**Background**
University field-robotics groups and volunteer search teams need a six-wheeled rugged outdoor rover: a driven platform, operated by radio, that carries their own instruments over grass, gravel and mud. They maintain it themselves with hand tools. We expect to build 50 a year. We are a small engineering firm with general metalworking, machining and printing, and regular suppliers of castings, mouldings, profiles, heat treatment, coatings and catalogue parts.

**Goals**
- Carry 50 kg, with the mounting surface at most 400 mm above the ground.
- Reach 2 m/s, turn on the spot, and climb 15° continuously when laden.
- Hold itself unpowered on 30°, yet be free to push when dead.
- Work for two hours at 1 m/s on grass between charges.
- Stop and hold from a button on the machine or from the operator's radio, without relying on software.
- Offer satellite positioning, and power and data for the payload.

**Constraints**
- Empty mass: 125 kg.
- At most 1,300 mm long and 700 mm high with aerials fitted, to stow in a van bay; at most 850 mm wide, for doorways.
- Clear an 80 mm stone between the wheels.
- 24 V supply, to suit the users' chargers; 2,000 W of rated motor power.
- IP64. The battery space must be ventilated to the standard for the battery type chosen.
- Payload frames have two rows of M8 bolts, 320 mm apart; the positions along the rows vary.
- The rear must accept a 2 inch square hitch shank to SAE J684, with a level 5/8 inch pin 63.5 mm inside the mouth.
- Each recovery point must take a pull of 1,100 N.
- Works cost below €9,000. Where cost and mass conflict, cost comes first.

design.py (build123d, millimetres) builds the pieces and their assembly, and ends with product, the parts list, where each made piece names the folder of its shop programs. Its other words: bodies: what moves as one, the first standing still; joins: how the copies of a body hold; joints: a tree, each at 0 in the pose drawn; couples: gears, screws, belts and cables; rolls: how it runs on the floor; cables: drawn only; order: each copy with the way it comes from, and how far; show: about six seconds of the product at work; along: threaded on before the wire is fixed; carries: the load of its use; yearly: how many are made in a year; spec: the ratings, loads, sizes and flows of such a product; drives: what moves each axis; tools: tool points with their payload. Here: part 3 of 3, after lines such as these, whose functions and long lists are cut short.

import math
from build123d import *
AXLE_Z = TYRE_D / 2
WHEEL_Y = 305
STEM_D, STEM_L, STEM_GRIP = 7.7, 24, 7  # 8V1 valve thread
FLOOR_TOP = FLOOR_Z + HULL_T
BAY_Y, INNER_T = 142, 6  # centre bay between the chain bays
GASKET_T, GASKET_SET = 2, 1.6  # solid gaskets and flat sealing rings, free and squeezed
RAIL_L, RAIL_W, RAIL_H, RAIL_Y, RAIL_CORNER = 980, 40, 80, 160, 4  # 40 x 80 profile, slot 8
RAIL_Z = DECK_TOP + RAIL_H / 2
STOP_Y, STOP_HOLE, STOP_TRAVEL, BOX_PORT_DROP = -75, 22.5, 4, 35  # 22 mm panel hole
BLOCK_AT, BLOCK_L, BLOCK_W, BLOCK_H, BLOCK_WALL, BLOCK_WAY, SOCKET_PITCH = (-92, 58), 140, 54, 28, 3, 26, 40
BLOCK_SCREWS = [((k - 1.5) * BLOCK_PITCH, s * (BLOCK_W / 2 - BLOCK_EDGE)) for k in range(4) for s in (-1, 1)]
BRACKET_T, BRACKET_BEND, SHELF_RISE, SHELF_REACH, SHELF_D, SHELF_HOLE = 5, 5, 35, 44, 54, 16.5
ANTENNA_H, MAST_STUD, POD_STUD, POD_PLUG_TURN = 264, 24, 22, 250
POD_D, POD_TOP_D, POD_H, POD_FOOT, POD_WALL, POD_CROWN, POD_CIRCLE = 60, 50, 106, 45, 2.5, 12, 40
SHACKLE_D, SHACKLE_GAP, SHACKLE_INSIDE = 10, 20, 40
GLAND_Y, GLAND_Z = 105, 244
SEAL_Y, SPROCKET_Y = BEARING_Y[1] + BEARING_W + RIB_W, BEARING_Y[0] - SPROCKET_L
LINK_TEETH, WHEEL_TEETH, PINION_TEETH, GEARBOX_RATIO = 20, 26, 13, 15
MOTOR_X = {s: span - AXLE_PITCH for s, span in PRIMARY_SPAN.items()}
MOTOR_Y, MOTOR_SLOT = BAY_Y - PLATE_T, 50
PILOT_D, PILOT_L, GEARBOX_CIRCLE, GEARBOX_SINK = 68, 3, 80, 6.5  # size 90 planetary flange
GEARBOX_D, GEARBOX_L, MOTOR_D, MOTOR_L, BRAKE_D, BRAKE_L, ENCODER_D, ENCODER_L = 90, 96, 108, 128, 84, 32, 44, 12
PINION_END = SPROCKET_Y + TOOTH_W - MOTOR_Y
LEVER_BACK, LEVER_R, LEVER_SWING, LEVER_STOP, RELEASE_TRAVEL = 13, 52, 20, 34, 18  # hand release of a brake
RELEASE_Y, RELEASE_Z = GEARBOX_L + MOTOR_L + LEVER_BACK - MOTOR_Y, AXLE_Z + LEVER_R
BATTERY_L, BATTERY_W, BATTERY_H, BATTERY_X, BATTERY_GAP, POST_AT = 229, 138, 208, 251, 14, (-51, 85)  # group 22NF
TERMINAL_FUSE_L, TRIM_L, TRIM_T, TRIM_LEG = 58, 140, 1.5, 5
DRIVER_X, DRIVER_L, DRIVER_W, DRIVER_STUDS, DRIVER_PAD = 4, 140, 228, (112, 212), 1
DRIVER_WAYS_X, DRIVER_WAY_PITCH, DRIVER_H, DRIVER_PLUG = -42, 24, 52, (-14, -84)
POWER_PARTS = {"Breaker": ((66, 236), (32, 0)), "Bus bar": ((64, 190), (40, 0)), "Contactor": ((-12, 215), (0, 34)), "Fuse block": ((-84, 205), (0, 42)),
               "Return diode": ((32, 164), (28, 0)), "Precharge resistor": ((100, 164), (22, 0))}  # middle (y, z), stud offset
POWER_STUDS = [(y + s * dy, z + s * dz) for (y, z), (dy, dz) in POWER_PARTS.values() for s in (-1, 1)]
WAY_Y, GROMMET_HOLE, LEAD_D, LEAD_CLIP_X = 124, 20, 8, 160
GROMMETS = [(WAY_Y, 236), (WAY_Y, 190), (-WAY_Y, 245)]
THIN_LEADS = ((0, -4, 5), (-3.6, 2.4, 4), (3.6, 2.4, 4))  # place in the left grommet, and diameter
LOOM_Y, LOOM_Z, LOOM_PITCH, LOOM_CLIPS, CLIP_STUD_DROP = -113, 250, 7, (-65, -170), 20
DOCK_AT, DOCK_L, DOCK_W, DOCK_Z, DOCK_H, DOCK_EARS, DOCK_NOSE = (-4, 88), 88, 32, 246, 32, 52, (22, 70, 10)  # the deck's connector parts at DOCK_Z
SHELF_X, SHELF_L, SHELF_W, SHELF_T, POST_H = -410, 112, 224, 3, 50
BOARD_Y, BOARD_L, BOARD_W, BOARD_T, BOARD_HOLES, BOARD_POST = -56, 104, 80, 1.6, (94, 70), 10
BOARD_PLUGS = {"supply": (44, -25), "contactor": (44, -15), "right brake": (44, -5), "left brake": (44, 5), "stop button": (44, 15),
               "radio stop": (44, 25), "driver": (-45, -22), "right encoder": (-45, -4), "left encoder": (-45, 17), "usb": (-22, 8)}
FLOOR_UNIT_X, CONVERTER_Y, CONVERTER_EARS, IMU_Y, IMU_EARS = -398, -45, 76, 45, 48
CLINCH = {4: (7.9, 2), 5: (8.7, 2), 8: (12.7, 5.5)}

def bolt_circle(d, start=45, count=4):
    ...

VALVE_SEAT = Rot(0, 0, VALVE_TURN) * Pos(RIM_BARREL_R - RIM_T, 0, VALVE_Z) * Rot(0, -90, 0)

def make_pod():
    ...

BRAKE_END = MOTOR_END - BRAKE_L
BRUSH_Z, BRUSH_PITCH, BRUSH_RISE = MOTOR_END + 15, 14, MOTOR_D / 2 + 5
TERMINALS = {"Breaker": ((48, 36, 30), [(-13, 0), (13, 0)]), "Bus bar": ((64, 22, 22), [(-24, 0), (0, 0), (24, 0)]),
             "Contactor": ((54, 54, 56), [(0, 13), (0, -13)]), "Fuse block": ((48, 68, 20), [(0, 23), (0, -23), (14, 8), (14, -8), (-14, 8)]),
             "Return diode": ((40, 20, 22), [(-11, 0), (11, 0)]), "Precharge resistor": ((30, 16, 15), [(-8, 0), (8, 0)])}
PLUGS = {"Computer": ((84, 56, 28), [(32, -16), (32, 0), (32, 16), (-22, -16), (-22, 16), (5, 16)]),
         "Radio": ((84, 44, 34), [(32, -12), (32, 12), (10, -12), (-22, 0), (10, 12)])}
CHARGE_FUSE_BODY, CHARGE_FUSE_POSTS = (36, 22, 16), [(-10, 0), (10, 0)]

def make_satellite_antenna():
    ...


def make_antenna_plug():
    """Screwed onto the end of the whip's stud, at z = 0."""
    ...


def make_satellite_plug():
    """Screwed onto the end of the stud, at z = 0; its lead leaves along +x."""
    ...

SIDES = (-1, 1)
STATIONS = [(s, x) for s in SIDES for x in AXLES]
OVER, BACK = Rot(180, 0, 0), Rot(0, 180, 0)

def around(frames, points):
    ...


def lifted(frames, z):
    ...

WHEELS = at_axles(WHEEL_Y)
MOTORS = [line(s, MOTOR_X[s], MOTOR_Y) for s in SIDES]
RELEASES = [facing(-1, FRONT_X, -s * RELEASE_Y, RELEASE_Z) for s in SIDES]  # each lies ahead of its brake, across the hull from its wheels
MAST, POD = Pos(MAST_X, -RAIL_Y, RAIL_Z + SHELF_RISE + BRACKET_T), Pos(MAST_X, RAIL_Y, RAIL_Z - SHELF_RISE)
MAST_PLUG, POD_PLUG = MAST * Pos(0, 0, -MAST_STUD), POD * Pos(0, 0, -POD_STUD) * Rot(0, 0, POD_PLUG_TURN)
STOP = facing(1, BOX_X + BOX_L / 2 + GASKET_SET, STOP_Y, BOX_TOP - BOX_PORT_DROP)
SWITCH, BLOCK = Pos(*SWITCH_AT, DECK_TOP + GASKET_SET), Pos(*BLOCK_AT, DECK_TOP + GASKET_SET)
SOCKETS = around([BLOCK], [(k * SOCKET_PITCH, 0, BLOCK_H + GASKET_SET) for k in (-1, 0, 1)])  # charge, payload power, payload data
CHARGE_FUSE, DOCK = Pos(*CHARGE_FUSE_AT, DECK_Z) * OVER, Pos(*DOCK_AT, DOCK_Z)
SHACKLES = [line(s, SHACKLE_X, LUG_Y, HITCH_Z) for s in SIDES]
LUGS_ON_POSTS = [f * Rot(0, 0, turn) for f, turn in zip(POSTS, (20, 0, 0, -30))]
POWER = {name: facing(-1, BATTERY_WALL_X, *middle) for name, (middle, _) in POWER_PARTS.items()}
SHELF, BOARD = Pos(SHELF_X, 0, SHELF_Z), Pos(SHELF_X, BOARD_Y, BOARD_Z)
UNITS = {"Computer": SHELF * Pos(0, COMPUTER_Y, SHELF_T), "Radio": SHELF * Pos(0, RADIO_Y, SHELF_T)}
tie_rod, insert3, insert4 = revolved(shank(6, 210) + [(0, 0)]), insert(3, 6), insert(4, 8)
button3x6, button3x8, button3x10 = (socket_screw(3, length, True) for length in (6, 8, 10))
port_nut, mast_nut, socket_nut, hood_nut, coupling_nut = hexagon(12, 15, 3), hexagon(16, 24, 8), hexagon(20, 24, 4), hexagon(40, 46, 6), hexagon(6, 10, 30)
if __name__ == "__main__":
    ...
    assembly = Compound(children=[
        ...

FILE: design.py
        POD * make_satellite_antenna(),  # Satellite antenna-1
        *[p * OVER * mast_nut for p in lifted([MAST, POD], -BRACKET_T)],  # Antenna nut
        MAST_PLUG * make_antenna_plug(),  # Antenna plug-1
        POD_PLUG * make_satellite_plug(),  # Satellite plug-1
        POD * make_pod(),  # Pod-1
        *[p * OVER * insert3 for p in around([POD], bolt_circle(POD_CIRCLE, 0, 3))],  # Pod insert
        *[p * OVER * button3x10 for p in around(lifted([POD], -BRACKET_T), bolt_circle(POD_CIRCLE, 0, 3))],  # Pod screw
    ])


# ======== Product ========
def nth(name, k, per=1):
    """The copies of a piece that belong to the k-th place, counted from 0."""
    return [f"{name}-{k * per + i + 1}" for i in range(per)]


def every(name, count):
    return nth(name, 0, count)


def one(name, k=0):
    return f"{name}-{k + 1}"


def made(name, material, finish, **more):
    return {name: {"folder": name.lower().replace(" ", "_"), "material": material, "finish": finish, **more}}


def bought(label, finish, material, grams, *threads, **more):
    return {"bought": label, "finish": finish, "material": material, "grams": grams, **({"threads": list(threads)} if threads else {}), **more}


def thread(d, pitch, z0, z1, male=False, at=(0, 0)):
    return {"male": male, "d": d, "pitch": pitch, "from": [*at, z0], "to": [*at, z1]}


def standard(label, *names, **more):
    return {name: {"bought": label, **more} for name in names}


SHEET, BAR_STOCK, BLACK, GREY = "aluminium 5052-H32", "aluminium 6061-T6", "#1c1d1f paint", "#b4b7b8 paint"
GEARMOTOR = ("DC gear motor 24 V 1000 W 4000 rpm with winding thermistor, 15:1 planetary gearbox for 110 N m and 4200 N radial, "
             "4 N m spring brake with hand release and lever switch, and 32-line encoder")
BEARING = "double-row ball bearing 4205-2RS, 25 x 52 x 18"
RELEASE = "sealed pull control with T handle, turn to lock, M12 x 1.5 bulkhead fitting"
STOP_UNIT, SWITCH_UNIT = "emergency stop button 22 mm, latching, sealed positive-opening contact 24 V 6 A", "battery main switch 48 V 300 A with removable knob"
HULL_SHEETS = ("Belly", "Side wall", "Left inner wall", "Right inner wall", "Battery bulkhead", "Motor bulkhead", "Top frame")
# Loose nuts on bolts and studs are nylon-insert nuts or locked in pairs; panel and antenna nuts take threadlocker. Bolts, studs and
# screws in metal threads of the running gear, rails and battery ties carry a locking patch, which their names don't say
PIECES = {
    **{k: v for name in (*HULL_SHEETS, "Battery box", "Rail cap", "Rail guard") for k, v in made(name, SHEET, BLACK).items()},
    **made("Outer doubler", BAR_STOCK, BLACK), **made("Mast bracket", "mild steel S235", "zinc steel"),
    **made("Deck", SHEET, GREY), **made("Battery lid", SHEET, GREY),
    **made("Battery tray", SHEET, "aluminium"), **made("Battery clamp", SHEET, "aluminium"),
    **{k: v for name in ("Deck gasket", "Lid gasket") for k, v in made(name, "foam", "black rubber").items()},  # closed-cell EPDM
    **{k: v for name in ("Switch gasket", "Block gasket", "Battery pad") for k, v in made(name, "rubber EPDM", "black rubber").items()},
    **made("Rail", "aluminium 6063-T6", "aluminium"),
    **made("Socket block", "PA12", "black plastic"), **made("Pod", "PA12", "#e4e5e2 plastic"),
    **{k: v for name in ("Hitch plate", "Hitch receiver", "Bumper bar", "Tow lug") for k, v in made(name, "mild steel S235", BLACK).items()},
    **made("Outer housing", BAR_STOCK, "aluminium"), **made("Motor plate", BAR_STOCK, "aluminium"),
    **made("Axle", "alloy steel 42CrMo4", "zinc steel"), **made("Hub", "steel C45", "zinc steel"),
    **{k: v for name in ("Spacer", "End washer") for k, v in made(name, "steel C45", "zinc steel").items()},
    **{k: v for name in ("Link sprocket", "Drive sprocket", "Pinion") for k, v in made(name, "steel C45", "blackened steel").items()},
    **made("Outer rim", "steel DC01", BLACK), **made("Inner rim", "steel DC01", BLACK),
    **made("Electronics plate", "PC", "clear"), **made("Control board", "FR4", "green plastic"),
    **made("Thermal pad", "silicone", "#7d8fa3 rubber"),

    "Tyre": bought("knobby tubeless tyre 145/70-6", "black rubber", "rubber NR", 2300),
    "Valve": bought("snap-in tyre valve TR412", "black rubber", "rubber EPDM", 8, thread(STEM_D, 0.8, STEM_L - STEM_GRIP - 2, STEM_L, True)),
    "Valve elbow": bought("angled valve extension with swivel nut and cap", "blackened steel", "brass C360", 12, thread(STEM_D, 0.8, STEM_L - STEM_GRIP, STEM_L)),
    "Link chain": bought("roller chain 08B-1, 82 links with joining link", "blackened steel", "steel C45", 720),
    "Left primary chain": bought("roller chain 08B-1, 42 links with joining link", "blackened steel", "steel C45", 370),
    "Right primary chain": bought("roller chain 08B-1, 62 links with joining link", "blackened steel", "steel C45", 545),
    "Gearbox": bought(GEARMOTOR, "aluminium", "aluminium 6061-T6", 2400, *[thread(6, 1, 0, -14, at=p) for p in bolt_circle(GEARBOX_CIRCLE)]),
    "Gearbox output": bought(GEARMOTOR, "steel", "alloy steel 42CrMo4", 900, thread(8, 1.25, PINION_END - 0.5, PINION_END - 19.5)),
    "Motor stator": bought(GEARMOTOR, "black paint", "mild steel S235", 2900),
    "Motor rotor": bought(GEARMOTOR, "copper", "steel C45", 1900),
    "Brake": bought(GEARMOTOR, "zinc steel", "mild steel S235", 1050),
    "Brake lever": bought(GEARMOTOR, "zinc steel", "mild steel S235", 35),
    "Encoder": bought(GEARMOTOR, "black plastic", "PBT-GF30", 60),
    "Release guide": bought(RELEASE, "stainless steel", "stainless steel 304", 45, thread(12, 1.5, 0, -16, True)),
    "Release handle": bought(RELEASE, "black plastic", "PA6-GF30", 25),
    "Bearing outer ring": bought(BEARING, "steel", "bearing steel 100Cr6", 118),
    "Bearing inner ring": bought(BEARING, "steel", "bearing steel 100Cr6", 52),
    "Shaft seal": bought("double-lip shaft seal 32 x 45 x 7 NBR", "black rubber", "rubber NBR", 11),
    "Circlip": bought("internal circlip DIN 472 52 x 2", "blackened steel", "spring steel", 8, flexible=True),
    "Axle key": bought("parallel key DIN 6885 A 8 x 7 x 40", "steel", "steel C45", 17),
    "Sprocket key": bought("parallel key DIN 6885 A 8 x 7 x 36", "steel", "steel C45", 15),
    "Pinion key": bought("parallel key DIN 6885 A 6 x 6 x 32", "steel", "steel C45", 9),
    "Hub washer": bought("heavy washer DIN 7349 17 x 40 x 6", "zinc steel", "mild steel S235", 48),
    "Pinion washer": bought("large washer 8.4 x 30 x 3", "zinc steel", "mild steel S235", 15),
    "Wall nut": bought("self-clinching nut M8", "zinc steel", "steel C45", 4, thread(8, 1.25, -0.9, CLINCH[8][1])),
    "Slot nut": bought("slot nut for slot 8, M8", "zinc steel", "mild steel S235", 11, thread(8, 1.25, 1.5, -6)),
    "Coupling nut": bought("coupling nut M6 x 30", "zinc steel", "mild steel S235", 14, thread(6, 1, 0, 30)),
    "Plate post": bought("hexagon spacer M4 x 50, female", "brass", "brass C360", 18, thread(4, 0.7, 0, POST_H)),
    "Board post": bought("hexagon spacer M3 x 10, female", "brass", "brass C360", 2, thread(3, 0.5, 0, BOARD_POST)),
    "Shackle": bought("D shackle 10 mm, working load 8 kN", "stainless steel", "stainless steel 316", 100, thread(SHACKLE_D, 1.5, -SHACKLE_GAP / 2 + 0.5, -SHACKLE_GAP / 2 - SHACKLE_D - 0.5)),
    "Shackle pin": bought("screw pin M10 for a 10 mm shackle", "stainless steel", "stainless steel 316", 30, thread(SHACKLE_D, 1.5, -SHACKLE_GAP / 2 + 2, -SHACKLE_GAP / 2 - SHACKLE_D - 0.5, True)),
    "Corner seal": bought("polyurethane sealant, gunned in", "black rubber", "TPU", 5),
    "Gasket stop": bought("spacer washer 5.3 x 10 x 2", "stainless steel", "stainless steel 304", 0.9),
    **{name: bought(f"sealing button head screw M{d}x{length}, O-ring under its head", "stainless steel", "stainless steel 304", 2, thread(d, pitch, 0, -length, True))
       for name, d, pitch, length in (("Deck screw", 5, 0.8, 12), ("Lid screw", 5, 0.8, 10), ("Switch screw", 4, 0.7, 12))},
    "Loom clip": bought("reopenable stand-off cable clip, window 22 x 22", "black plastic", "PA6", 4),
    "Lead clip": bought("reopenable stand-off cable clip for an 8 mm lead", "black plastic", "PA6", 2),
    "Edge trim": bought("gripping edge trim for 3 mm sheet, 140 long", "black rubber", "rubber EPDM", 5),
    "Charge fuse": bought("covered fuse holder 32 V with a 20 A fuse", "#3a3d42 plastic", "PC V0", 25),
    "Terminal fuse": bought("covered battery-terminal fuse holder 58 V with a 150 A fuse that breaks 2500 A", "#8e1b17 plastic", "PBT-GF30 V0", 70),
    "Deck plug": bought("blind-mate drawer plug 48 V: 2 x 150 A, 3 x 30 A and Ethernet", "#3a3d42 plastic", "PBT-GF30 V0", 130),
    "Deck socket": bought("finger-safe floating blind-mate drawer socket 48 V: 2 x 150 A, 3 x 30 A and Ethernet", "#3a3d42 plastic", "PBT-GF30 V0", 170),
    "Return diode": bought("diode module 100 V 100 A with insulated base", "black plastic", "PBT-GF30 V0", 40),
    "Precharge resistor": bought("aluminium-housed resistor 47 ohm 25 W", "brass", BAR_STOCK, 20),
    "Hood ring": bought("flat sealing ring 40 x 52 x 2", "black rubber", "rubber EPDM", 2),
    "Vent ring": bought("flat sealing ring 12 x 26 x 2", "black rubber", "rubber EPDM", 0.8),
    "Socket ring": bought("flat sealing ring 20 x 30 x 2", "black rubber", "rubber EPDM", 0.9),
    "Stop ring": bought("flat sealing ring 22 x 30 x 2", "black rubber", "rubber EPDM", 0.8),
    **{name: bought("bonded seal M8, steel washer with NBR lip", "zinc steel", "mild steel S235", 2) for name in ("Rail washer", "Hitch washer")},
    "Receiver plug": bought("ribbed tube plug 60 x 60", "black plastic", "LDPE", 22),
    "Bar plug": bought("ribbed tube plug 30 x 30", "black plastic", "LDPE", 6),
    "Grommet": bought("sealing grommet IP67 for a 20 mm hole and an 8 mm lead", "black rubber", "rubber EPDM", 3),
    "Loom grommet": bought("split sealing grommet IP67 for a 20 mm hole and leads of 5, 4 and 4 mm", "black rubber", "rubber EPDM", 3),
    "Wall plug": bought("blanking grommet IP67 for a 35 mm hole in 6 mm plate", "black rubber", "rubber NBR", 7),
    "Gland": bought("cable gland M12 x 1.5 with long thread", "black plastic", "PA6", 4, thread(12, 1.5, 0, -12, True)),
    "Vent hood": bought("hooded vent M40 x 1.5 with dust filter, 8 cm2 free", "black plastic", "PA6 V0", 24, thread(40, 1.5, 0, -14, True)),
    "Hood nut": bought("gland locknut M40 x 1.5", "black plastic", "PA6", 5, thread(40, 1.5, 0, 6)),
    "Vent": bought("membrane vent M12 x 1.5", "black plastic", "PA6", 5, thread(12, 1.5, 0, -9, True)),
    "Port nut": bought("gland locknut M12 x 1.5", "brass", "brass C360", 2, thread(12, 1.5, 0, 3)),
    "Socket nut": bought("panel nut M20 x 1.5", "black plastic", "PA6", 2, thread(20, 1.5, 0, 4)),
    "Stop nut": bought("panel nut M22 x 1.5", "black plastic", "PA6", 2, thread(22, 1.5, 0, 5)),
    # The sockets take right-angle plugs, which stay under the rails' tops
    **{name: bought(f"sealed panel socket M20 for a right-angle plug, {kind}", "black plastic", "PA6-GF30", 28, thread(20, 1.5, 0, -16, True), thread(22, 1, 13, 4, True))
       for name, kind in (("Charge socket", "2 poles 30 A"), ("Payload socket", "4 poles 20 A"), ("Data socket", "8-pole X-coded M12 Ethernet insert"))},
    "Socket cap": bought("sealing cap M22 x 1", "black plastic", "PA6", 5, thread(22, 1, 6, 13)),
    "Stop button": bought(STOP_UNIT, "black plastic", "PA6", 35, thread(22, 1.5, 0, -16, True)),
    "Stop mushroom": bought(STOP_UNIT, "#8e1b17 plastic", "PA6", 12),
    "Main switch": bought(SWITCH_UNIT, "black plastic", "PC", 190),
    "Switch knob": bought(SWITCH_UNIT, "#2a2b2d plastic", "PC", 30),

    "Antenna": bought("whip antenna 900 MHz on a sprung N-type base", "#d9d9d4 plastic", "PA6-GF30", 240, thread(16, 1.5, 0, -MAST_STUD, True)),
    "Antenna plug": bought("N-type cable plug with boot", "tin", "brass C360", 30, thread(16, 1.5, 0, 8)),
    "Satellite plug": bought("sealed right-angle cable plug M16", "brass", "brass C360", 35, thread(16, 1.5, 0, 7)),
    "Satellite antenna": bought("GNSS helix antenna with receiver, 5 V 0.5 W, M16 stud", "black plastic", "PC", 45, thread(16, 1.5, 0, -POD_STUD, True)),
    "Battery": bought("sealed lead-acid battery 12 V 55 Ah, group 22NF, with handle", "#3a3d42 plastic", "ABS", 17000,
                      *[thread(6, 1, BATTERY_H + 3, BATTERY_H - 10, at=(POST_AT[0], s * POST_AT[1])) for s in SIDES]),
    "Cable lug": bought("ring lug 16 mm2 M6", "tin", "copper", 8),
    "Motor driver": bought("two-channel regenerative DC motor driver 24 V, 50 A continuous and 120 A peak a channel", "#27405e paint", BAR_STOCK, 1000),
    "Breaker": bought("self-resetting thermal circuit breaker 48 V 120 A", "black plastic", "PBT-GF30 V0", 130),
    "Bus bar": bought("negative bus bar 250 A with three studs", "tin", "copper", 150),
    "Contactor": bought("sealed contactor 200 A, coil 24 V 7 W", "black plastic", "PBT-GF30 V0", 430),
    "Fuse block": bought("blade fuse block 32 V with negative bus, fuses 5 A, 5 A and 15 A", "#3a3d42 plastic", "PC V0", 110),
    "Converter": bought("DC converter 24 V to 12 V 60 W with fuse and 30 V suppressor", "aluminium", "aluminium A380", 170),
    "Inertial unit": bought("inertial unit, USB 5 V 0.3 W", "#c8641e paint", BAR_STOCK, 30),
    "Computer": bought("fanless single-board computer 12 V 10 W", "#55595e paint", BAR_STOCK, 220),
    "Radio": bought("data radio 900 MHz 12 V 8 W with fail-safe stop contact 24 V 5 A", "#2f5d8a paint", BAR_STOCK, 180),
    **standard("ORING 72x2", "Housing O-ring"), **standard("ORING 130x5", "Rim O-ring"),
    **standard("STUD M6x20", "Battery stud"), **standard("STUD M5x20", "Driver stud"), **standard("STUD M5x16", "Bulkhead stud"),
    **standard("STUD M4x15", "Floor stud", "Wall stud"), **standard("STUD M4x12", "Deck stud"),
    **standard("CLINCH M5", "Lid nut"), **standard("CLINCH M4", "Switch nut"),
    **standard("INSERT M4x8", "Block insert"), **standard("INSERT M3x6", "Pod insert"), **standard("ROD M6x210", "Tie rod"),
    **standard("ISO4017 M10x25", "End bolt"), **standard("ISO4017 M8x20", "Pinion bolt"), **standard("ISO4017 M8x25", "Hitch bolt"), **standard("ISO4017 M6x12", "Post bolt"),
    **standard("ISO4762 M10x30", "Wheel stud", finish="blackened steel"), **standard("ISO4762 M6x12", "Rim screw"), **standard("ISO4762 M6x16", "Gearbox screw"),
    **standard("ISO4762 M8x22", "Housing bolt"), **standard("ISO4762 M8x25", "Plate screw"), **standard("ISO4762 M8x20", "Ear screw"), **standard("ISO4762 M4x12", "Unit screw"),
    **standard("ISO7380 M3x6", "Board screw"), **standard("ISO7380 M3x8", "Board post screw"), **standard("ISO7380 M3x10", "Pod screw"),
    **standard("ISO7380 M4x10", "Post screw", "Block screw"),
    **standard("ISO7380 M8x16", "Rail screw"), **standard("ISO7380 M8x20", "Cap screw", finish="blackened steel"),
    **standard("ISO4035 M16x1.5", "Antenna nut"), **standard("ISO10511 M4", "Floor nut", "Unit nut", "Clip nut", "Deck nut"),
    **standard("ISO7040 M5", "Driver nut", "Bulkhead nut"), **standard("ISO7040 M6", "Tie nut"),
    **standard("ISO7040 M6", "Rim nut", finish="blackened steel"), **standard("ISO7040 M8", "Hitch nut"),
    **standard("ISO7040 M10", "Wheel nut", finish="blackened steel"), **standard("ISO7040 M16", "Axle nut"),
    **standard("ISO7089 M8", "Housing washer", "Plate washer"),
}

SIDE_NAMES = ("left", "right")
WHEEL_NAMES = [f"{side} {place} wheel" for side in SIDE_NAMES for place in ("front", "middle", "rear")]
INNER_WALLS = ("Left inner wall-1", "Right inner wall-1")
WALL_STUD_COPIES = (every("Wall stud", 6)[:2], every("Wall stud", 6)[2:])
PRIMARY_CHAINS = ("Left primary chain-1", "Right primary chain-1")


def sprocket_on(k):
    """The sprocket of the k-th axle."""
    side, place = divmod(k, 3)
    return one("Link sprocket", 2 * side + place - 1) if place else one("Drive sprocket", side)


BODIES = {"hull": ["Belly-1"]}
for k, name in enumerate(WHEEL_NAMES):
    BODIES[name] = [sprocket_on(k), *[one("Bearing inner ring", k + n) for n in (0, 6)],
                    *[one(piece, k) for piece in ("Axle", "Sprocket key", "Axle key", "Spacer", "End washer", "End bolt", "Hub", "Hub washer", "Axle nut")],
                    *[one(piece, k) for piece in ("Outer rim", "Inner rim", "Tyre", "Valve", "Valve elbow", "Rim O-ring")],
                    *[copy for piece in ("Wheel stud", "Wheel nut", "Rim screw", "Rim nut") for copy in nth(piece, k, 4)]]
for k, side in enumerate(SIDE_NAMES):
    BODIES[f"{side} pinion"] = [one(piece, k) for piece in ("Gearbox output", "Pinion", "Pinion key", "Pinion washer", "Pinion bolt")]
    BODIES[f"{side} rotor"] = [one("Motor rotor", k)]
    BODIES[f"{side} brake lever"] = [one("Brake lever", k)]
    BODIES[f"{side} release"] = [one("Release handle", k)]
    BODIES[f"{side} shackle"] = [one("Shackle", k), one("Shackle pin", k)]
BODIES |= {"stop mushroom": ["Stop mushroom-1"], "switch knob": ["Switch knob-1"]}

JOINS = [  # the welds are MIG fillets
    *[[wall, other, "weld"] for wall in (*INNER_WALLS, *every("Side wall", 2)) for other in ("Belly-1", "Top frame-1")],
    *[[wall, other, "weld"] for wall in ("Battery bulkhead-1", "Motor bulkhead-1") for other in (*INNER_WALLS, "Belly-1")],
    ["Top frame-1", "Belly-1", "weld"],
    ["Battery box-1", "Deck-1", "weld"],  # all round, from outside
    ["Lid gasket-1", "Battery lid-1", "glue"],  # self-adhesive
    ["Edge trim-1", "Deck-1", "clamp"],
    *[[copy, "Battery box-1", "glue"] for copy in every("Corner seal", 4)],
    *[[one("Outer doubler", k), one("Side wall", k // 3), "weld"] for k in range(6)],
    *[[one("Tow lug", k), one("Bumper bar", k), "weld"] for k in range(2)],
    *[[piece, "Hitch receiver-1", "weld"] for piece in ("Hitch plate-1", *every("Bumper bar", 2))],
    *[[copy, "Belly-1", "press"] for copy in every("Battery stud", 2) + every("Driver stud", 4) + every("Floor stud", 8)],
    *[[copy, "Battery bulkhead-1", "press"] for copy in every("Bulkhead stud", len(POWER_STUDS))],
    *[[copy, INNER_WALLS[k], "press"] for k in range(2) for copy in nth("Wall nut", k, 2) + WALL_STUD_COPIES[k]],
    *[[copy, host, "press"] for name, count, host in (("Lid nut", 10, "Battery box-1"), ("Switch nut", 4, "Deck-1"), ("Deck stud", 4, "Deck-1")) for copy in every(name, count)],
    *[[copy, "Battery bulkhead-1", "snap"] for copy in [*every("Grommet", 2), "Loom grommet-1"]],
    *[[copy, INNER_WALLS[k], "snap"] for k in range(2) for copy in nth("Wall plug", k, 3)],
    *[[copy, one("Side wall", k), "snap"] for k in range(2) for copy in nth("Wall plug", k + 3, 2)],
    *[[copy, host, "press"] for name, count, host in (("Block insert", len(BLOCK_SCREWS), "Socket block-1"), ("Pod insert", 3, "Pod-1"))
      for copy in every(name, count)],  # the knurled inserts are melted in
    *[[one("Bar plug", k), one("Bumper bar", k), "press"] for k in range(2)],
    ["Receiver plug-1", "Hitch receiver-1", "press"],
    *[[one(a, k + n), one(b, k), how] for k in range(6) for a, n, b, how in (
        ("Shaft seal", 0, "Outer housing", "press"), ("Bearing inner ring", 6, "Axle", "press"),
        ("Tyre", 0, "Outer rim", "press"), ("Tyre", 0, "Inner rim", "press"), ("Valve", 0, "Outer rim", "snap"))],
]


def hinge(name, x, y):
    return {"name": name, "type": "hinge", "on": "hull", "moves": name, "at": [x, y, AXLE_Z], "axis": [0, -1, 0]}


JOINTS = [*[hinge(name, x, s * WHEEL_Y) for name, (s, x) in zip(WHEEL_NAMES, STATIONS)],
          *[hinge(f"{side} {part}", MOTOR_X[s], s * MOTOR_Y) for side, s in zip(SIDE_NAMES, SIDES) for part in ("pinion", "rotor")],
          *[{**hinge(f"{side} brake lever", MOTOR_X[s], -s * RELEASE_Y), "range": [0, LEVER_SWING]} for side, s in zip(SIDE_NAMES, SIDES)],
          *[{"name": f"{side} release", "type": "slide", "on": "hull", "moves": f"{side} release", "at": list(RELEASES[k].position), "axis": [-1, 0, 0],
             "range": [0, RELEASE_TRAVEL], "holds_by": [one("Release guide", k), one("Release handle", k)]} for k, side in enumerate(SIDE_NAMES)],
          *[{**hinge(f"{side} shackle", 0, 0), "at": list(SHACKLES[k].position), "slack": True} for k, side in enumerate(SIDE_NAMES)],
          {"name": "stop mushroom", "type": "slide", "on": "hull", "moves": "stop mushroom", "at": list(STOP.position), "axis": [-1, 0, 0],
           "range": [0, STOP_TRAVEL], "holds_by": ["Stop button-1", "Stop mushroom-1"]},
          {"name": "switch knob", "type": "hinge", "on": "hull", "moves": "switch knob", "at": list(SWITCH.position), "axis": [0, 0, 1],
           "range": [0, 90], "holds_by": ["Main switch-1", "Switch knob-1"]}]
COUPLES = [couple for k, side in enumerate(SIDE_NAMES) for couple in (
    {"follows": f"{side} middle wheel", "drive": f"{side} front wheel", "between": [sprocket_on(3 * k + 1), sprocket_on(3 * k)], "belt": one("Link chain", 2 * k)},
    {"follows": f"{side} rear wheel", "drive": f"{side} middle wheel", "between": [sprocket_on(3 * k + 2), sprocket_on(3 * k + 1)], "belt": one("Link chain", 2 * k + 1)},
    {"follows": f"{side} pinion", "drive": f"{side} front wheel", "between": [one("Pinion", k), one("Drive sprocket", k)], "belt": PRIMARY_CHAINS[k],
     "ratio": WHEEL_TEETH / PINION_TEETH},
    {"follows": f"{side} rotor", "drive": f"{side} pinion", "ratio": GEARBOX_RATIO, "between": [one("Motor rotor", k), one("Gearbox output", k)], "unit": True},
    {"follows": f"{side} brake lever", "drive": f"{side} release", "ratio": LEVER_SWING / RELEASE_TRAVEL, "cable": True})]


# ---- Harness
def spot(frame, *point):
    return tuple((frame * Pos(*point)).position)


def cable(d, colour, *way):
    """A lead along straight runs, with every corner rounded to over three diameters."""
    points = [Vector(p) for p in way]
    heads = [(b - a).normalized() for a, b in zip(points, points[1:])]
    through = [(points[0], heads[0])]
    for corner, before, after in zip(points[1:], heads, heads[1:]):
        back = 3.2 * d * math.tan(math.radians(before.get_angle(after)) / 2)
        through += [(corner - before * back, before), (corner + after * back, after)]
    through.append((points[-1], heads[-1]))
    return {"d": d, "finish": f"{colour} rubber", "through": [["hull", [round(v, 2) for v in p], [round(v, 4) for v in head]] for p, head in through]}


def terminal(name, k):
    size, posts = TERMINALS[name]
    return spot(POWER[name], *posts[k], size[2] + 12)


def plug(name, k):
    size, posts = PLUGS[name]
    return spot(UNITS[name], *posts[k], size[2] + 8)


def header(name):
    return spot(BOARD, *BOARD_PLUGS[name], BOARD_T)


def driver_way(k):
    return (DRIVER_X + DRIVER_WAYS_X, (k - 2.5) * DRIVER_WAY_PITCH, FLOOR_TOP + DRIVER_PAD + DRIVER_H)


def lug_end(k, reach=24):
    return spot(LUGS_ON_POSTS[k], reach, 0, 4.5)


def dock(x, y, z):
    """A point on the deck's connector, from its middle at the parting."""
    return spot(DOCK, x, y, z)


def release_cable(k):
    """The sheath from a pull control to its brake's bracket, and the wire in it."""
    s, ahead = SIDES[k], [1, 0, 0]
    fitting, handle = (spot(RELEASES[k], 0, 0, GASKET_SET - back) for back in (32, 23))
    stop, lever = ((MOTOR_X[s] - front, -s * RELEASE_Y, RELEASE_Z) for front in (LEVER_STOP, 5))
    wire = [[f"{SIDE_NAMES[k]} release", list(handle), ahead], ["hull", list(fitting), ahead], ["hull", list(stop), ahead], [f"{SIDE_NAMES[k]} brake lever", list(lever), ahead]]
    return [cable(5, "black", fitting, stop), {"d": 1.5, "finish": "stainless steel", "through": wire}]


def moved(point, x=None, y=None, z=None):
    return tuple(old if new is None else new for old, new in zip(point, (x, y, z)))


def down_to(end, z):
    return [moved(end, z=z), end]


def up_from(start, z):
    return [start, moved(start, z=z)]


def left_run(lane, x, leave, end):
    """From x forward along the left wall in one of nine lanes, then across and down onto a plug."""
    y, z = LOOM_Y + LOOM_PITCH * (lane // 3 - 1), LOOM_Z + LOOM_PITCH * (lane % 3 - 1)
    return [(x, y, z), (leave, y, z), *down_to(end, z)]


def from_batteries(k):
    """One of the three leads in the left grommet, from the rear bay into the middle bay."""
    dy, dz, _ = THIN_LEADS[k]
    y, z = GROMMETS[2]
    return [(403, y + dy, z + dz), (55, y + dy, z + dz)]


def brush(k, pole):
    return spot(MOTORS[k], -SIDES[k] * 12, BRUSH_RISE, BRUSH_Z + pole * BRUSH_PITCH / 2)


BRAKE_PLUG = [spot(MOTORS[k], s * 10, BRAKE_D / 2 + 5, BRAKE_END + 8) for k, s in enumerate(SIDES)]
ENCODER_PLUG = [spot(f, 0, ENCODER_D / 2 + 8, BRAKE_END - ENCODER_L / 2) for f in MOTORS]
SOCKET_TAIL = [spot(f, 0, 0, -16) for f in SOCKETS]
SWITCH_STUD = [spot(SWITCH, 5, y, -28) for y in (12, -12)]
DRIVER_SIGNAL = (DRIVER_X + DRIVER_PLUG[0], DRIVER_PLUG[1], FLOOR_TOP + DRIVER_PAD + DRIVER_H)
CONVERTER_TOP, IMU_TOP = (FLOOR_UNIT_X + 27, CONVERTER_Y, FLOOR_TOP + 14), (FLOOR_UNIT_X + 20, IMU_Y, FLOOR_TOP + 9)
USB_MOUTH = spot(BOARD, *BOARD_PLUGS["usb"], BOARD_T + 6)
CHARGE_STUD = [spot(CHARGE_FUSE, 1.35 * x, y, CHARGE_FUSE_BODY[2] + 4) for x, y in CHARGE_FUSE_POSTS]
DOCK_SIDE, DOCK_END = DOCK_W / 2, DOCK_L / 2
RISER_X = SHELF_X + SHELF_L / 2 + 8

# Rails and what they feed:
#   24 V traction, two 55 Ah batteries in series, 100 A continuous and 240 A peak, 16 mm2: battery plus > 150 A fuse on the post > deck connector >
#     main switch > deck connector > 120 A breaker > contactor > driver; driver > bus bar > battery minus. Each driver channel (50 A, 120 A peak)
#     feeds one motor by two 10 mm2 leads. Across the contactor, 47 ohm precharge the driver, and a diode returns its braking current to the batteries.
#   24 V logic, from ahead of the breaker through the fuse block: control board 5 A, converter 5 A, payload socket 15 A.
#   24 V stop rail, 2 A, through the stop button, the radio's fail-safe contact and the board's self-holding relay in series: contactor coil 0.3 A,
#     and each brake 0.8 A through a transistor of its own. Any of the three drops the contactor and closes the brakes, until a new reset.
#   12 V, converter, 5 A: computer and radio.   5 V, board's regulator, 1 A: microcontroller and each gearmotor's encoder, thermistor and lever switch.
#   5 V USB, computer, 0.5 A each: inertial unit and satellite antenna.
#   Charge socket, 15 A: through its own 20 A fuse to the switch's battery stud, and to the bus bar. The supply floats: the hull carries no current.
#   The deck lifts straight off its connector, which leaves nothing bare live; the stop button unplugs under the lid, and the antennas at their studs.
#   Signals: gearmotors > board, which derates a hot motor and won't arm with a brake released by hand; board > driver (serial);
#     board <> computer (USB); computer <> radio <> data socket (Ethernet); radio > whip (coax).
CABLES = [
    cable(LEAD_D, "red", lug_end(0, TERMINAL_FUSE_L), (231, WAY_Y, lug_end(0)[2]), (231, *GROMMETS[0]), (dock(DOCK_SIDE, 0, 0)[0], *GROMMETS[0])),
    cable(LEAD_D, "black", lug_end(1), lug_end(2)),
    cable(LEAD_D, "black", lug_end(3), lug_end(3, 78), (276, WAY_Y, lug_end(3)[2]), (276, *GROMMETS[1]), (48, *GROMMETS[1]), moved(terminal("Bus bar", 0), x=48, y=93)),
    cable(LEAD_D, "red", SWITCH_STUD[0], moved(SWITCH_STUD[0], x=-205), (-165, 14, 255), (-12, 14, 255), dock(-8, -DOCK_END, 9)),
    cable(LEAD_D, "red", SWITCH_STUD[1], moved(SWITCH_STUD[1], x=-205), (-165, 0, 255), (4, 0, 255), dock(8, -DOCK_END, 9)),
    cable(LEAD_D, "red", moved(terminal("Breaker", 0), x=dock(DOCK_SIDE, 0, 0)[0]), terminal("Breaker", 0)),
    cable(LEAD_D, "red", moved(terminal("Breaker", 1), x=40, y=48), (15, 20, 230), moved(terminal("Contactor", 0), x=15, y=-7)),
    cable(LEAD_D, "red", terminal("Contactor", 1), *down_to(driver_way(2), terminal("Contactor", 1)[2])),
    cable(LEAD_D, "black", terminal("Bus bar", 2), moved(terminal("Bus bar", 2), x=26), *down_to(driver_way(3), terminal("Bus bar", 2)[2])),
    cable(5, "red", terminal("Return diode", 0), moved(terminal("Return diode", 0), x=30), (26, 58, 182), (30, 56, 215), moved(terminal("Breaker", 1), x=41, z=231)),
    cable(5, "red", terminal("Return diode", 1), moved(terminal("Return diode", 1), x=20), moved(terminal("Contactor", 1), x=15, y=-8, z=199)),
    cable(3, "red", terminal("Precharge resistor", 1), moved(terminal("Precharge resistor", 1), x=38), moved(terminal("Return diode", 0), x=47, y=48)),
    cable(3, "red", terminal("Precharge resistor", 0), moved(terminal("Precharge resistor", 0), x=38), (38, 85, 154), (42, 35, 154), moved(terminal("Return diode", 1), x=47, y=24, z=160)),
    *[cable(6.5, colour, brush(k, pole), moved(brush(k, pole), x=-90), *down_to(driver_way(way), brush(k, pole)[2]))
      for k, pole, way, colour in ((0, 1, 4, "red"), (0, -1, 5, "black"), (1, 1, 1, "red"), (1, -1, 0, "black"))],
    cable(5, "red", *up_from(moved(terminal("Breaker", 0), x=41, z=241), 259), (41, -84, 259), moved(terminal("Fuse block", 0), x=50, z=233)),
    cable(5, "black", terminal("Bus bar", 1), moved(terminal("Bus bar", 1), x=8), (8, 30, 174), (8, -55, 174), moved(terminal("Fuse block", 1), x=8), terminal("Fuse block", 1)),
    cable(4, "red", *up_from(moved(SOCKET_TAIL[0], y=BLOCK_AT[1] + 4), CHARGE_STUD[1][2]), CHARGE_STUD[1]),
    cable(4, "red", CHARGE_STUD[0], moved(CHARGE_STUD[0], x=-222), spot(SWITCH, 0, 17, -26)),
    cable(4, "black", *up_from(moved(SOCKET_TAIL[0], y=BLOCK_AT[1] - 4), 254), (-105, 49, 254), dock(-DOCK_SIDE, -39, 8)),
    cable(5, "grey", *up_from(SOCKET_TAIL[1], 254), (-62, 72, 254), dock(-DOCK_SIDE, -16, 8)),
    cable(5, "blue", *up_from(SOCKET_TAIL[2], 254), dock(-DOCK_SIDE, -30, 8)),
    cable(4, "black", dock(DOCK_SIDE, 10, -24), dock(34, 10, -24), moved(terminal("Bus bar", 0), x=49, z=195)),
    cable(5, "grey", dock(-4, -DOCK_END, -14), (-8, -70, 226), moved(terminal("Fuse block", 4), x=22), terminal("Fuse block", 4)),
    cable(5, "blue", dock(-DOCK_SIDE, 9, -6), dock(-60, 9, -6), (-110, 97, 247), (-320, 97, 247), *down_to(plug("Radio", 1), 247)),
    cable(5, "grey", terminal("Fuse block", 2), moved(terminal("Fuse block", 2), x=20), *left_run(2, -20, -320, header("supply"))),
    cable(4, "grey", terminal("Fuse block", 3), moved(terminal("Fuse block", 3), x=15), *left_run(6, -40, -230, moved(CONVERTER_TOP, x=RISER_X, y=CONVERTER_Y - 15)),
          moved(CONVERTER_TOP, y=CONVERTER_Y - 15)),
    cable(4, "grey", spot(POWER["Contactor"], 27, 0, 40), (38, -54, 215), (20, -60, 250), *left_run(0, -40, -320, header("contactor"))),
    cable(4, "white", *up_from(DRIVER_SIGNAL, 200), (-12, -112, 215), (-15, -128, 236), (-35, -127, 250), *left_run(1, -54, -320, header("driver"))),
    cable(4, "grey", BRAKE_PLUG[1], moved(BRAKE_PLUG[1], x=-176), *left_run(3, -196, -260, header("right brake"))),
    cable(4, "white", *up_from(ENCODER_PLUG[1], 232), (-140, LOOM_Y, 232), *left_run(4, -158, -320, header("right encoder"))),
    cable(4, "grey", BRAKE_PLUG[0], moved(BRAKE_PLUG[0], x=-325), (-325, 0, 228), *down_to(header("left brake"), 228)),
    cable(4, "white", *up_from(ENCODER_PLUG[0], 237), (-325, 95, 237), *down_to(header("left encoder"), 237)),
    cable(5, "black", *up_from(spot(MAST_PLUG, 0, 0, -28), 270), (525, -GLAND_Y, GLAND_Z), (438, -GLAND_Y, GLAND_Z), *from_batteries(0), *left_run(7, 20, -320, plug("Radio", 3))),
    cable(4, "black", spot(POD_PLUG, 36, 0, -10), spot(POD_PLUG, 58.5, 0, -10), (425, GLAND_Y, GLAND_Z), (425, -85, GLAND_Z), *from_batteries(1),
          *left_run(5, 20, -320, plug("Computer", 3))),
    cable(4, "yellow", *up_from(spot(STOP, 0, -10, -32), 262), *from_batteries(2), *left_run(8, 20, -320, header("stop button"))),
    *[cable(4, "red", moved(CONVERTER_TOP, y=y), moved(CONVERTER_TOP, x=RISER_X, y=y), (RISER_X, y, 145), (RISER_X, end[1], 200), (RISER_X, end[1], 222), *down_to(end, 222))
      for y, end in ((CONVERTER_Y + 5, plug("Computer", 0)), (CONVERTER_Y + 20, plug("Radio", 0)))],
    cable(3, "black", IMU_TOP, moved(IMU_TOP, x=RISER_X + 4), (RISER_X + 4, IMU_Y, 212), *down_to(plug("Computer", 2), 212)),
    cable(3, "black", USB_MOUTH, *up_from(moved(USB_MOUTH, y=USB_MOUTH[1] + 26), 208), (-445, 4, 208), *down_to(plug("Computer", 4), 208)),
    cable(4, "blue", *up_from(plug("Computer", 5), 216), (-414, 62, 216), *down_to(plug("Radio", 4), 216)),
    cable(3, "yellow", *up_from(plug("Radio", 2), 231), *down_to(header("radio stop"), 231)),
    *release_cable(0), *release_cable(1),
]


# ---- Order of assembly
ABOVE, BELOW, AHEAD, BEHIND = (0, 0, 1), (0, 0, -1), (-1, 0, 0), (1, 0, 0)


def put(copies, way=None, travel=40, **more):
    return {"put": [copies] if isinstance(copies, str) else list(copies), **({"from": list(way), "travel": travel} if way else {}), **more}


def group(name, steps, way=None, travel=40, **more):
    return [{"group": name, "steps": steps}, put(f"@{name}", way, travel, **more)]


def outward(s):
    return (0, s, 0)


def from_top(*moves):
    """The way in through the open deck, given from the piece's place outward."""
    return [list(move) for move in moves if any(move)] + [[0, 0, 180]]


def hull_steps():
    """Clinch studs and nuts are pressed into the loose sheets, and masked for welding and coating."""
    steps = [put("Belly-1"), put(every("Battery stud", 2) + every("Driver stud", 4) + every("Floor stud", 8), BELOW, 25)]
    for k, s in enumerate(SIDES):
        steps += group(f"{SIDE_NAMES[k]} chain-bay wall", [put(INNER_WALLS[k]), put(nth("Wall nut", k, 2) + WALL_STUD_COPIES[k], outward(s), 20)], ABOVE, 180)
    steps += group("bulkhead", [put("Battery bulkhead-1"), put(every("Bulkhead stud", len(POWER_STUDS)), BEHIND, 20)], ABOVE, 180)
    steps += [put("Motor bulkhead-1", ABOVE, 180)]
    for k, s in enumerate(SIDES):
        steps += group(f"{SIDE_NAMES[k]} side", [put(one("Side wall", k)), put(nth("Outer doubler", k, 3), outward(s), 20)], outward(s), 20)
    return steps + [put("Top frame-1", ABOVE, 20), put([*every("Grommet", 2), "Loom grommet-1"], AHEAD, 15)]


def axle_steps(k):
    """One hand holds the sprocket by its waist, keyway level, while the other pushes the finished cartridge home."""
    s, name = STATIONS[k][0], WHEEL_NAMES[k].replace("wheel", "cartridge")
    out, inward = outward(s), outward(-s)
    rings = lambda n: [one("Bearing outer ring", n), one("Bearing inner ring", n)]
    return [
        put(sprocket_on(k), path=[[0, s * (BAY_Y + INNER_T + 1.5 - SPROCKET_Y), 0], [0, 0, 160]]),
        *group(name, [put(one("Outer housing", k)), put(rings(k + 6), inward, 80), put(one("Spacer", k), inward, 60), put(rings(k), inward, 30),
                      put(one("Circlip", k), inward, 10), put(one("Shaft seal", k), out, 12), put(one("Housing O-ring", k), inward, 20), put(one("Axle", k), out, 125),
                      put(one("Sprocket key", k), path=[[-s * 6, 0, 0], [0, -s * 45, 0]]), put(one("Axle key", k), (-s, 0, 0), 70)], out, 65),
        put(nth("Housing washer", k, 4), out, 60), put(nth("Housing bolt", k, 4), out, 70),
        put(one("End washer", k), inward, 30), put(one("End bolt", k), inward, 50), put(one("Wall plug", k), inward, 12)]


def motor_steps(k):
    """The top screws are driven over the motors, and the ear screw through the front oil port."""
    s = SIDES[k]
    out, inward = outward(s), outward(-s)
    return [*group(f"{SIDE_NAMES[k]} gearmotor", [
        put([one(piece, k) for piece in ("Gearbox", "Gearbox output", "Motor stator", "Motor rotor", "Brake", "Brake lever", "Encoder")]),
        put(one("Motor plate", k), out, 50), put(nth("Gearbox screw", k, 4), out, 25), put(one("Pinion key", k), BEHIND, 8), put(one("Pinion", k), out, 40),
        put(one("Pinion washer", k), out, 5), put(one("Pinion bolt", k), out, 25)], ABOVE, 170),
        *[put(nth(piece, k, 2), path=from_top((0, -s * 30, 0))) for piece in ("Plate washer", "Plate screw")],
        put(one("Plate washer", k + 4), out, 70), put(one("Ear screw", k), out, 90),
        *[put(copy, in_place="wound") for copy in (PRIMARY_CHAINS[k], *nth("Link chain", k, 2))], put(nth("Wall plug", k + 3, 2), out, 12)]


def wheel_steps(k):
    out, inward, name = outward(STATIONS[k][0]), outward(-STATIONS[k][0]), WHEEL_NAMES[k]
    valve_way = Vector(spot(WHEELS[k] * VALVE_SEAT, 0, 0, -1)) - Vector(spot(WHEELS[k] * VALVE_SEAT, 0, 0, 0))
    through_tyre = [list(move) for move in (valve_way * 30, Vector(inward) * 40, valve_way * -70, Vector(inward) * 70)]
    return [*group(name + " hub", [put(one("Hub", k)), put(nth("Wheel stud", k, 4), inward, 35)], out, 95),
            put(one("Hub washer", k), out, 35), put(one("Axle nut", k), out, 30),
            *group(name + " with tyre", [put(one("Outer rim", k)), put(one("Tyre", k), inward, 140), put(one("Valve", k), path=through_tyre),
                                         put(one("Valve elbow", k), path=[list(valve_way * -9), list(Vector(out) * 60)]), put(one("Rim O-ring", k), inward, 80),
                                         put(one("Inner rim", k), inward, 80), put(nth("Rim screw", k, 4), inward, 20), put(nth("Rim nut", k, 4), out, 20)], out, 150),
            put(nth("Wheel nut", k, 4), out, 25)]


POWER_STEPS = [put("Thermal pad-1", ABOVE, 180), put("Motor driver-1", path=[[0, 0, 15], [-8, 0, 0], [0, 0, 170]]), put(every("Driver nut", 4), ABOVE, 15),
               put([one(name) for name in POWER_PARTS], AHEAD, 20), put(every("Bulkhead nut", len(POWER_STUDS)), path=from_top((-75, 0, 0)))]
ELECTRONICS_STEPS = [
    put(["Converter-1", "Inertial unit-1"], ABOVE, 180), put(every("Floor nut", 4) + every("Plate post", 4), ABOVE, 15),
    *group("electronics", [put("Electronics plate-1"), put(["Computer-1", "Radio-1"] + every("Board post", 4), ABOVE), put(every("Unit screw", 4), ABOVE, 15),
                           put(every("Unit nut", 4) + every("Board post screw", 4), BELOW, 12), put("Control board-1", ABOVE), put(every("Board screw", 4), ABOVE, 10)], ABOVE, 130),
    put(every("Post screw", 4), ABOVE, 15), put(every("Loom clip", 2), outward(1), 15), put([*every("Lead clip", 2), "Deck socket-1"], outward(-1), 15),
    put(nth("Clip nut", 0, 2), path=from_top((0, 10, 0), (15, 0, 0))), put(every("Clip nut", 6)[2:], path=from_top((0, -30, 0))),
    put(every("Vent ring", 2), AHEAD, 5), *[put([one("Release guide", k), one("Release handle", k)], AHEAD, 40) for k in range(2)],
    put(nth("Port nut", 1, 2), path=from_top((35, 0, 0)))]
REAR_STEPS = [
    put(every("Gland", 2), BEHIND, 15), put(every("Port nut", 2), path=from_top((-25, 0, 0))),
    *group("bumper", [put("Hitch receiver-1"), put("Hitch plate-1", AHEAD, 10), *[put(one("Bumper bar", k), outward(s), 10) for k, s in enumerate(SIDES)],
                      put(every("Tow lug", 2), BEHIND, 10), *[put(one("Bar plug", k), outward(s), 20) for k, s in enumerate(SIDES)]], BEHIND),
    *[put(every(piece, 4), path=from_top((-60, 0, 0))) for piece in ("Hitch washer", "Hitch bolt")],
    put(every("Hitch nut", 4), BEHIND, 20), put("Receiver plug-1", BEHIND, 20),
    put(every("Shackle", 2), BELOW, 30), *[put(one("Shackle pin", k), outward(s), 45) for k, s in enumerate(SIDES)]]
TRAY_STEPS = [put("Battery tray-1", ABOVE, 180), put(every("Coupling nut", 2), ABOVE, 20)]
BATTERY_STEPS = [put(every("Tie rod", 2), ABOVE, 230), put("Battery pad-1", ABOVE, 250),
                 put(every("Battery", 2), ABOVE, 240), put("Battery clamp-1", ABOVE, 20), put(every("Tie nut", 2), ABOVE, 20),
                 put(["Terminal fuse-1", *every("Cable lug", 3)], ABOVE, 20), put(every("Post bolt", 4), ABOVE, 15)]
DECK_STEPS = [
    put("Deck gasket-1", ABOVE, 20), put(every("Gasket stop", 24), ABOVE, 10),
    *group("deck", [
        put("Deck-1"), put(every("Switch nut", 4), BELOW, 8), put(every("Deck stud", 4), ABOVE, 15),
        *group("box", [put("Battery box-1"), put(every("Lid nut", 10), BELOW, 70)], ABOVE, 10), put(every("Corner seal", 4), in_place="poured"),
        *[step for k, way in enumerate((AHEAD, BEHIND)) for step in (
            put(one("Hood ring", k), way, 5), put(one("Vent hood", k), way, 20), put(one("Hood nut", k), path=from_top((-way[0] * 35, 0, 0))))],
        put("Stop ring-1", BEHIND, 5), put(["Stop button-1", "Stop mushroom-1"], BEHIND, 45), put("Stop nut-1", AHEAD, 45), put("Edge trim-1", outward(-1), 25),
        *[step for k in range(2) for step in group(f"{SIDE_NAMES[k]} rail", [put(one("Rail", k)), put(nth("Slot nut", k, 6), BEHIND, RAIL_L)], ABOVE, 80)],
        put(every("Rail washer", 12), BELOW, 5), put(every("Rail screw", 12), BELOW, 20),
        put(["Deck plug-1", "Charge fuse-1"], BELOW, 15), put(every("Deck nut", 4), BELOW, 30),
        put(["Switch gasket-1", "Block gasket-1", "Vent ring-3"], ABOVE, 5),
        put(["Main switch-1", "Switch knob-1"], ABOVE), put(every("Switch screw", 4), ABOVE, 15), put("Vent-1", ABOVE, 15), put("Port nut-5", BELOW, 10),
        *group("sockets", [put("Socket block-1"), put(every("Block insert", len(BLOCK_SCREWS)), BELOW, 12), put(every("Socket ring", 3), ABOVE, 5),
                           put(["Charge socket-1", "Payload socket-1", "Data socket-1"], ABOVE, 20), put(every("Socket nut", 3), BELOW),
                           put(every("Socket cap", 3), ABOVE, 10)], ABOVE, 10),
        put(every("Block screw", len(BLOCK_SCREWS)), BELOW, 15)], ABOVE, 110),
    put(every("Deck screw", 24), ABOVE, 15), *BATTERY_STEPS,
    *group("lid", [put("Battery lid-1"), put("Lid gasket-1", BELOW, 10), put(every("Gasket stop", 34)[24:], BELOW, 10)], ABOVE, 20), put(every("Lid screw", 10), ABOVE, 15),
    put(every("Rail guard", 2), AHEAD, 35), put(nth("Cap screw", 0, 4), AHEAD, 25),
    put(every("Rail cap", 2), BEHIND, 10), put(every("Mast bracket", 2), BEHIND, 10), put(nth("Cap screw", 1, 4), BEHIND, 25),
    put(["Antenna-1", "Satellite antenna-1"], ABOVE, 60), put(every("Antenna nut", 2), BELOW, 22),
    *group("pod", [put("Pod-1"), put(every("Pod insert", 3), BELOW, 10)], ABOVE, 80), put(every("Pod screw", 3), BELOW, 12),
    put(["Antenna plug-1", "Satellite plug-1"], BELOW, 10)]
ORDER = [*hull_steps(), *[step for k in range(6) for step in axle_steps(k)], *TRAY_STEPS, *POWER_STEPS, *motor_steps(0), *motor_steps(1), *ELECTRONICS_STEPS,
         *REAR_STEPS, *DECK_STEPS, *[step for k in range(6) for step in wheel_steps(k)]]

product = {
    "name": "Six-wheeled skid-steer carrier",
    "yearly": 50,
    "pieces": PIECES,
    "bodies": BODIES,
    "joins": JOINS,
    "joints": JOINTS,
    "couples": COUPLES,
    # 2.4 N m rated at 50 A and 5.8 peak at 120 A, 30:1, 86% efficient; 4000 rpm gives 2.5 m/s; a brake holds 120 N m
    "drives": [{"joint": f"{side} front wheel", "by": [one("Motor stator", k), one("Motor rotor", k)], "rated": 62, "peak": 150, "speed": 800, "brake": True}
               for k, side in enumerate(SIDE_NAMES)],
    "rolls": {"along": [-1, 0, 0], "wheels": [[name, one("Tyre", k)] for k, name in enumerate(WHEEL_NAMES)]},
    "tools": [{"on": "Rail-1", "at": [0, 0, RAIL_Z + RAIL_H / 2], "payload_kg": 50}],
    "carries": [{"on": every("Rail", 2), "newtons": 490}],
    "cables": CABLES,
    "order": ORDER,
    "show": [{"move": {"switch knob": 90}, "seconds": 0.6}, {"move": {"roll": 1200}, "seconds": 2.4}, {"move": {"roll": 0}, "seconds": 2.4},
             {"move": {"stop mushroom": STOP_TRAVEL}, "seconds": 0.6}],
    "spec": {"size": [1174, 750, 615], "grams": 125000,
             "volts": 24, "watts": 2000, "ip": 64,
             "loads": [{"on": "Tow lug-1", "newtons": 1100, "way": [1, 0, 0]}]},
}
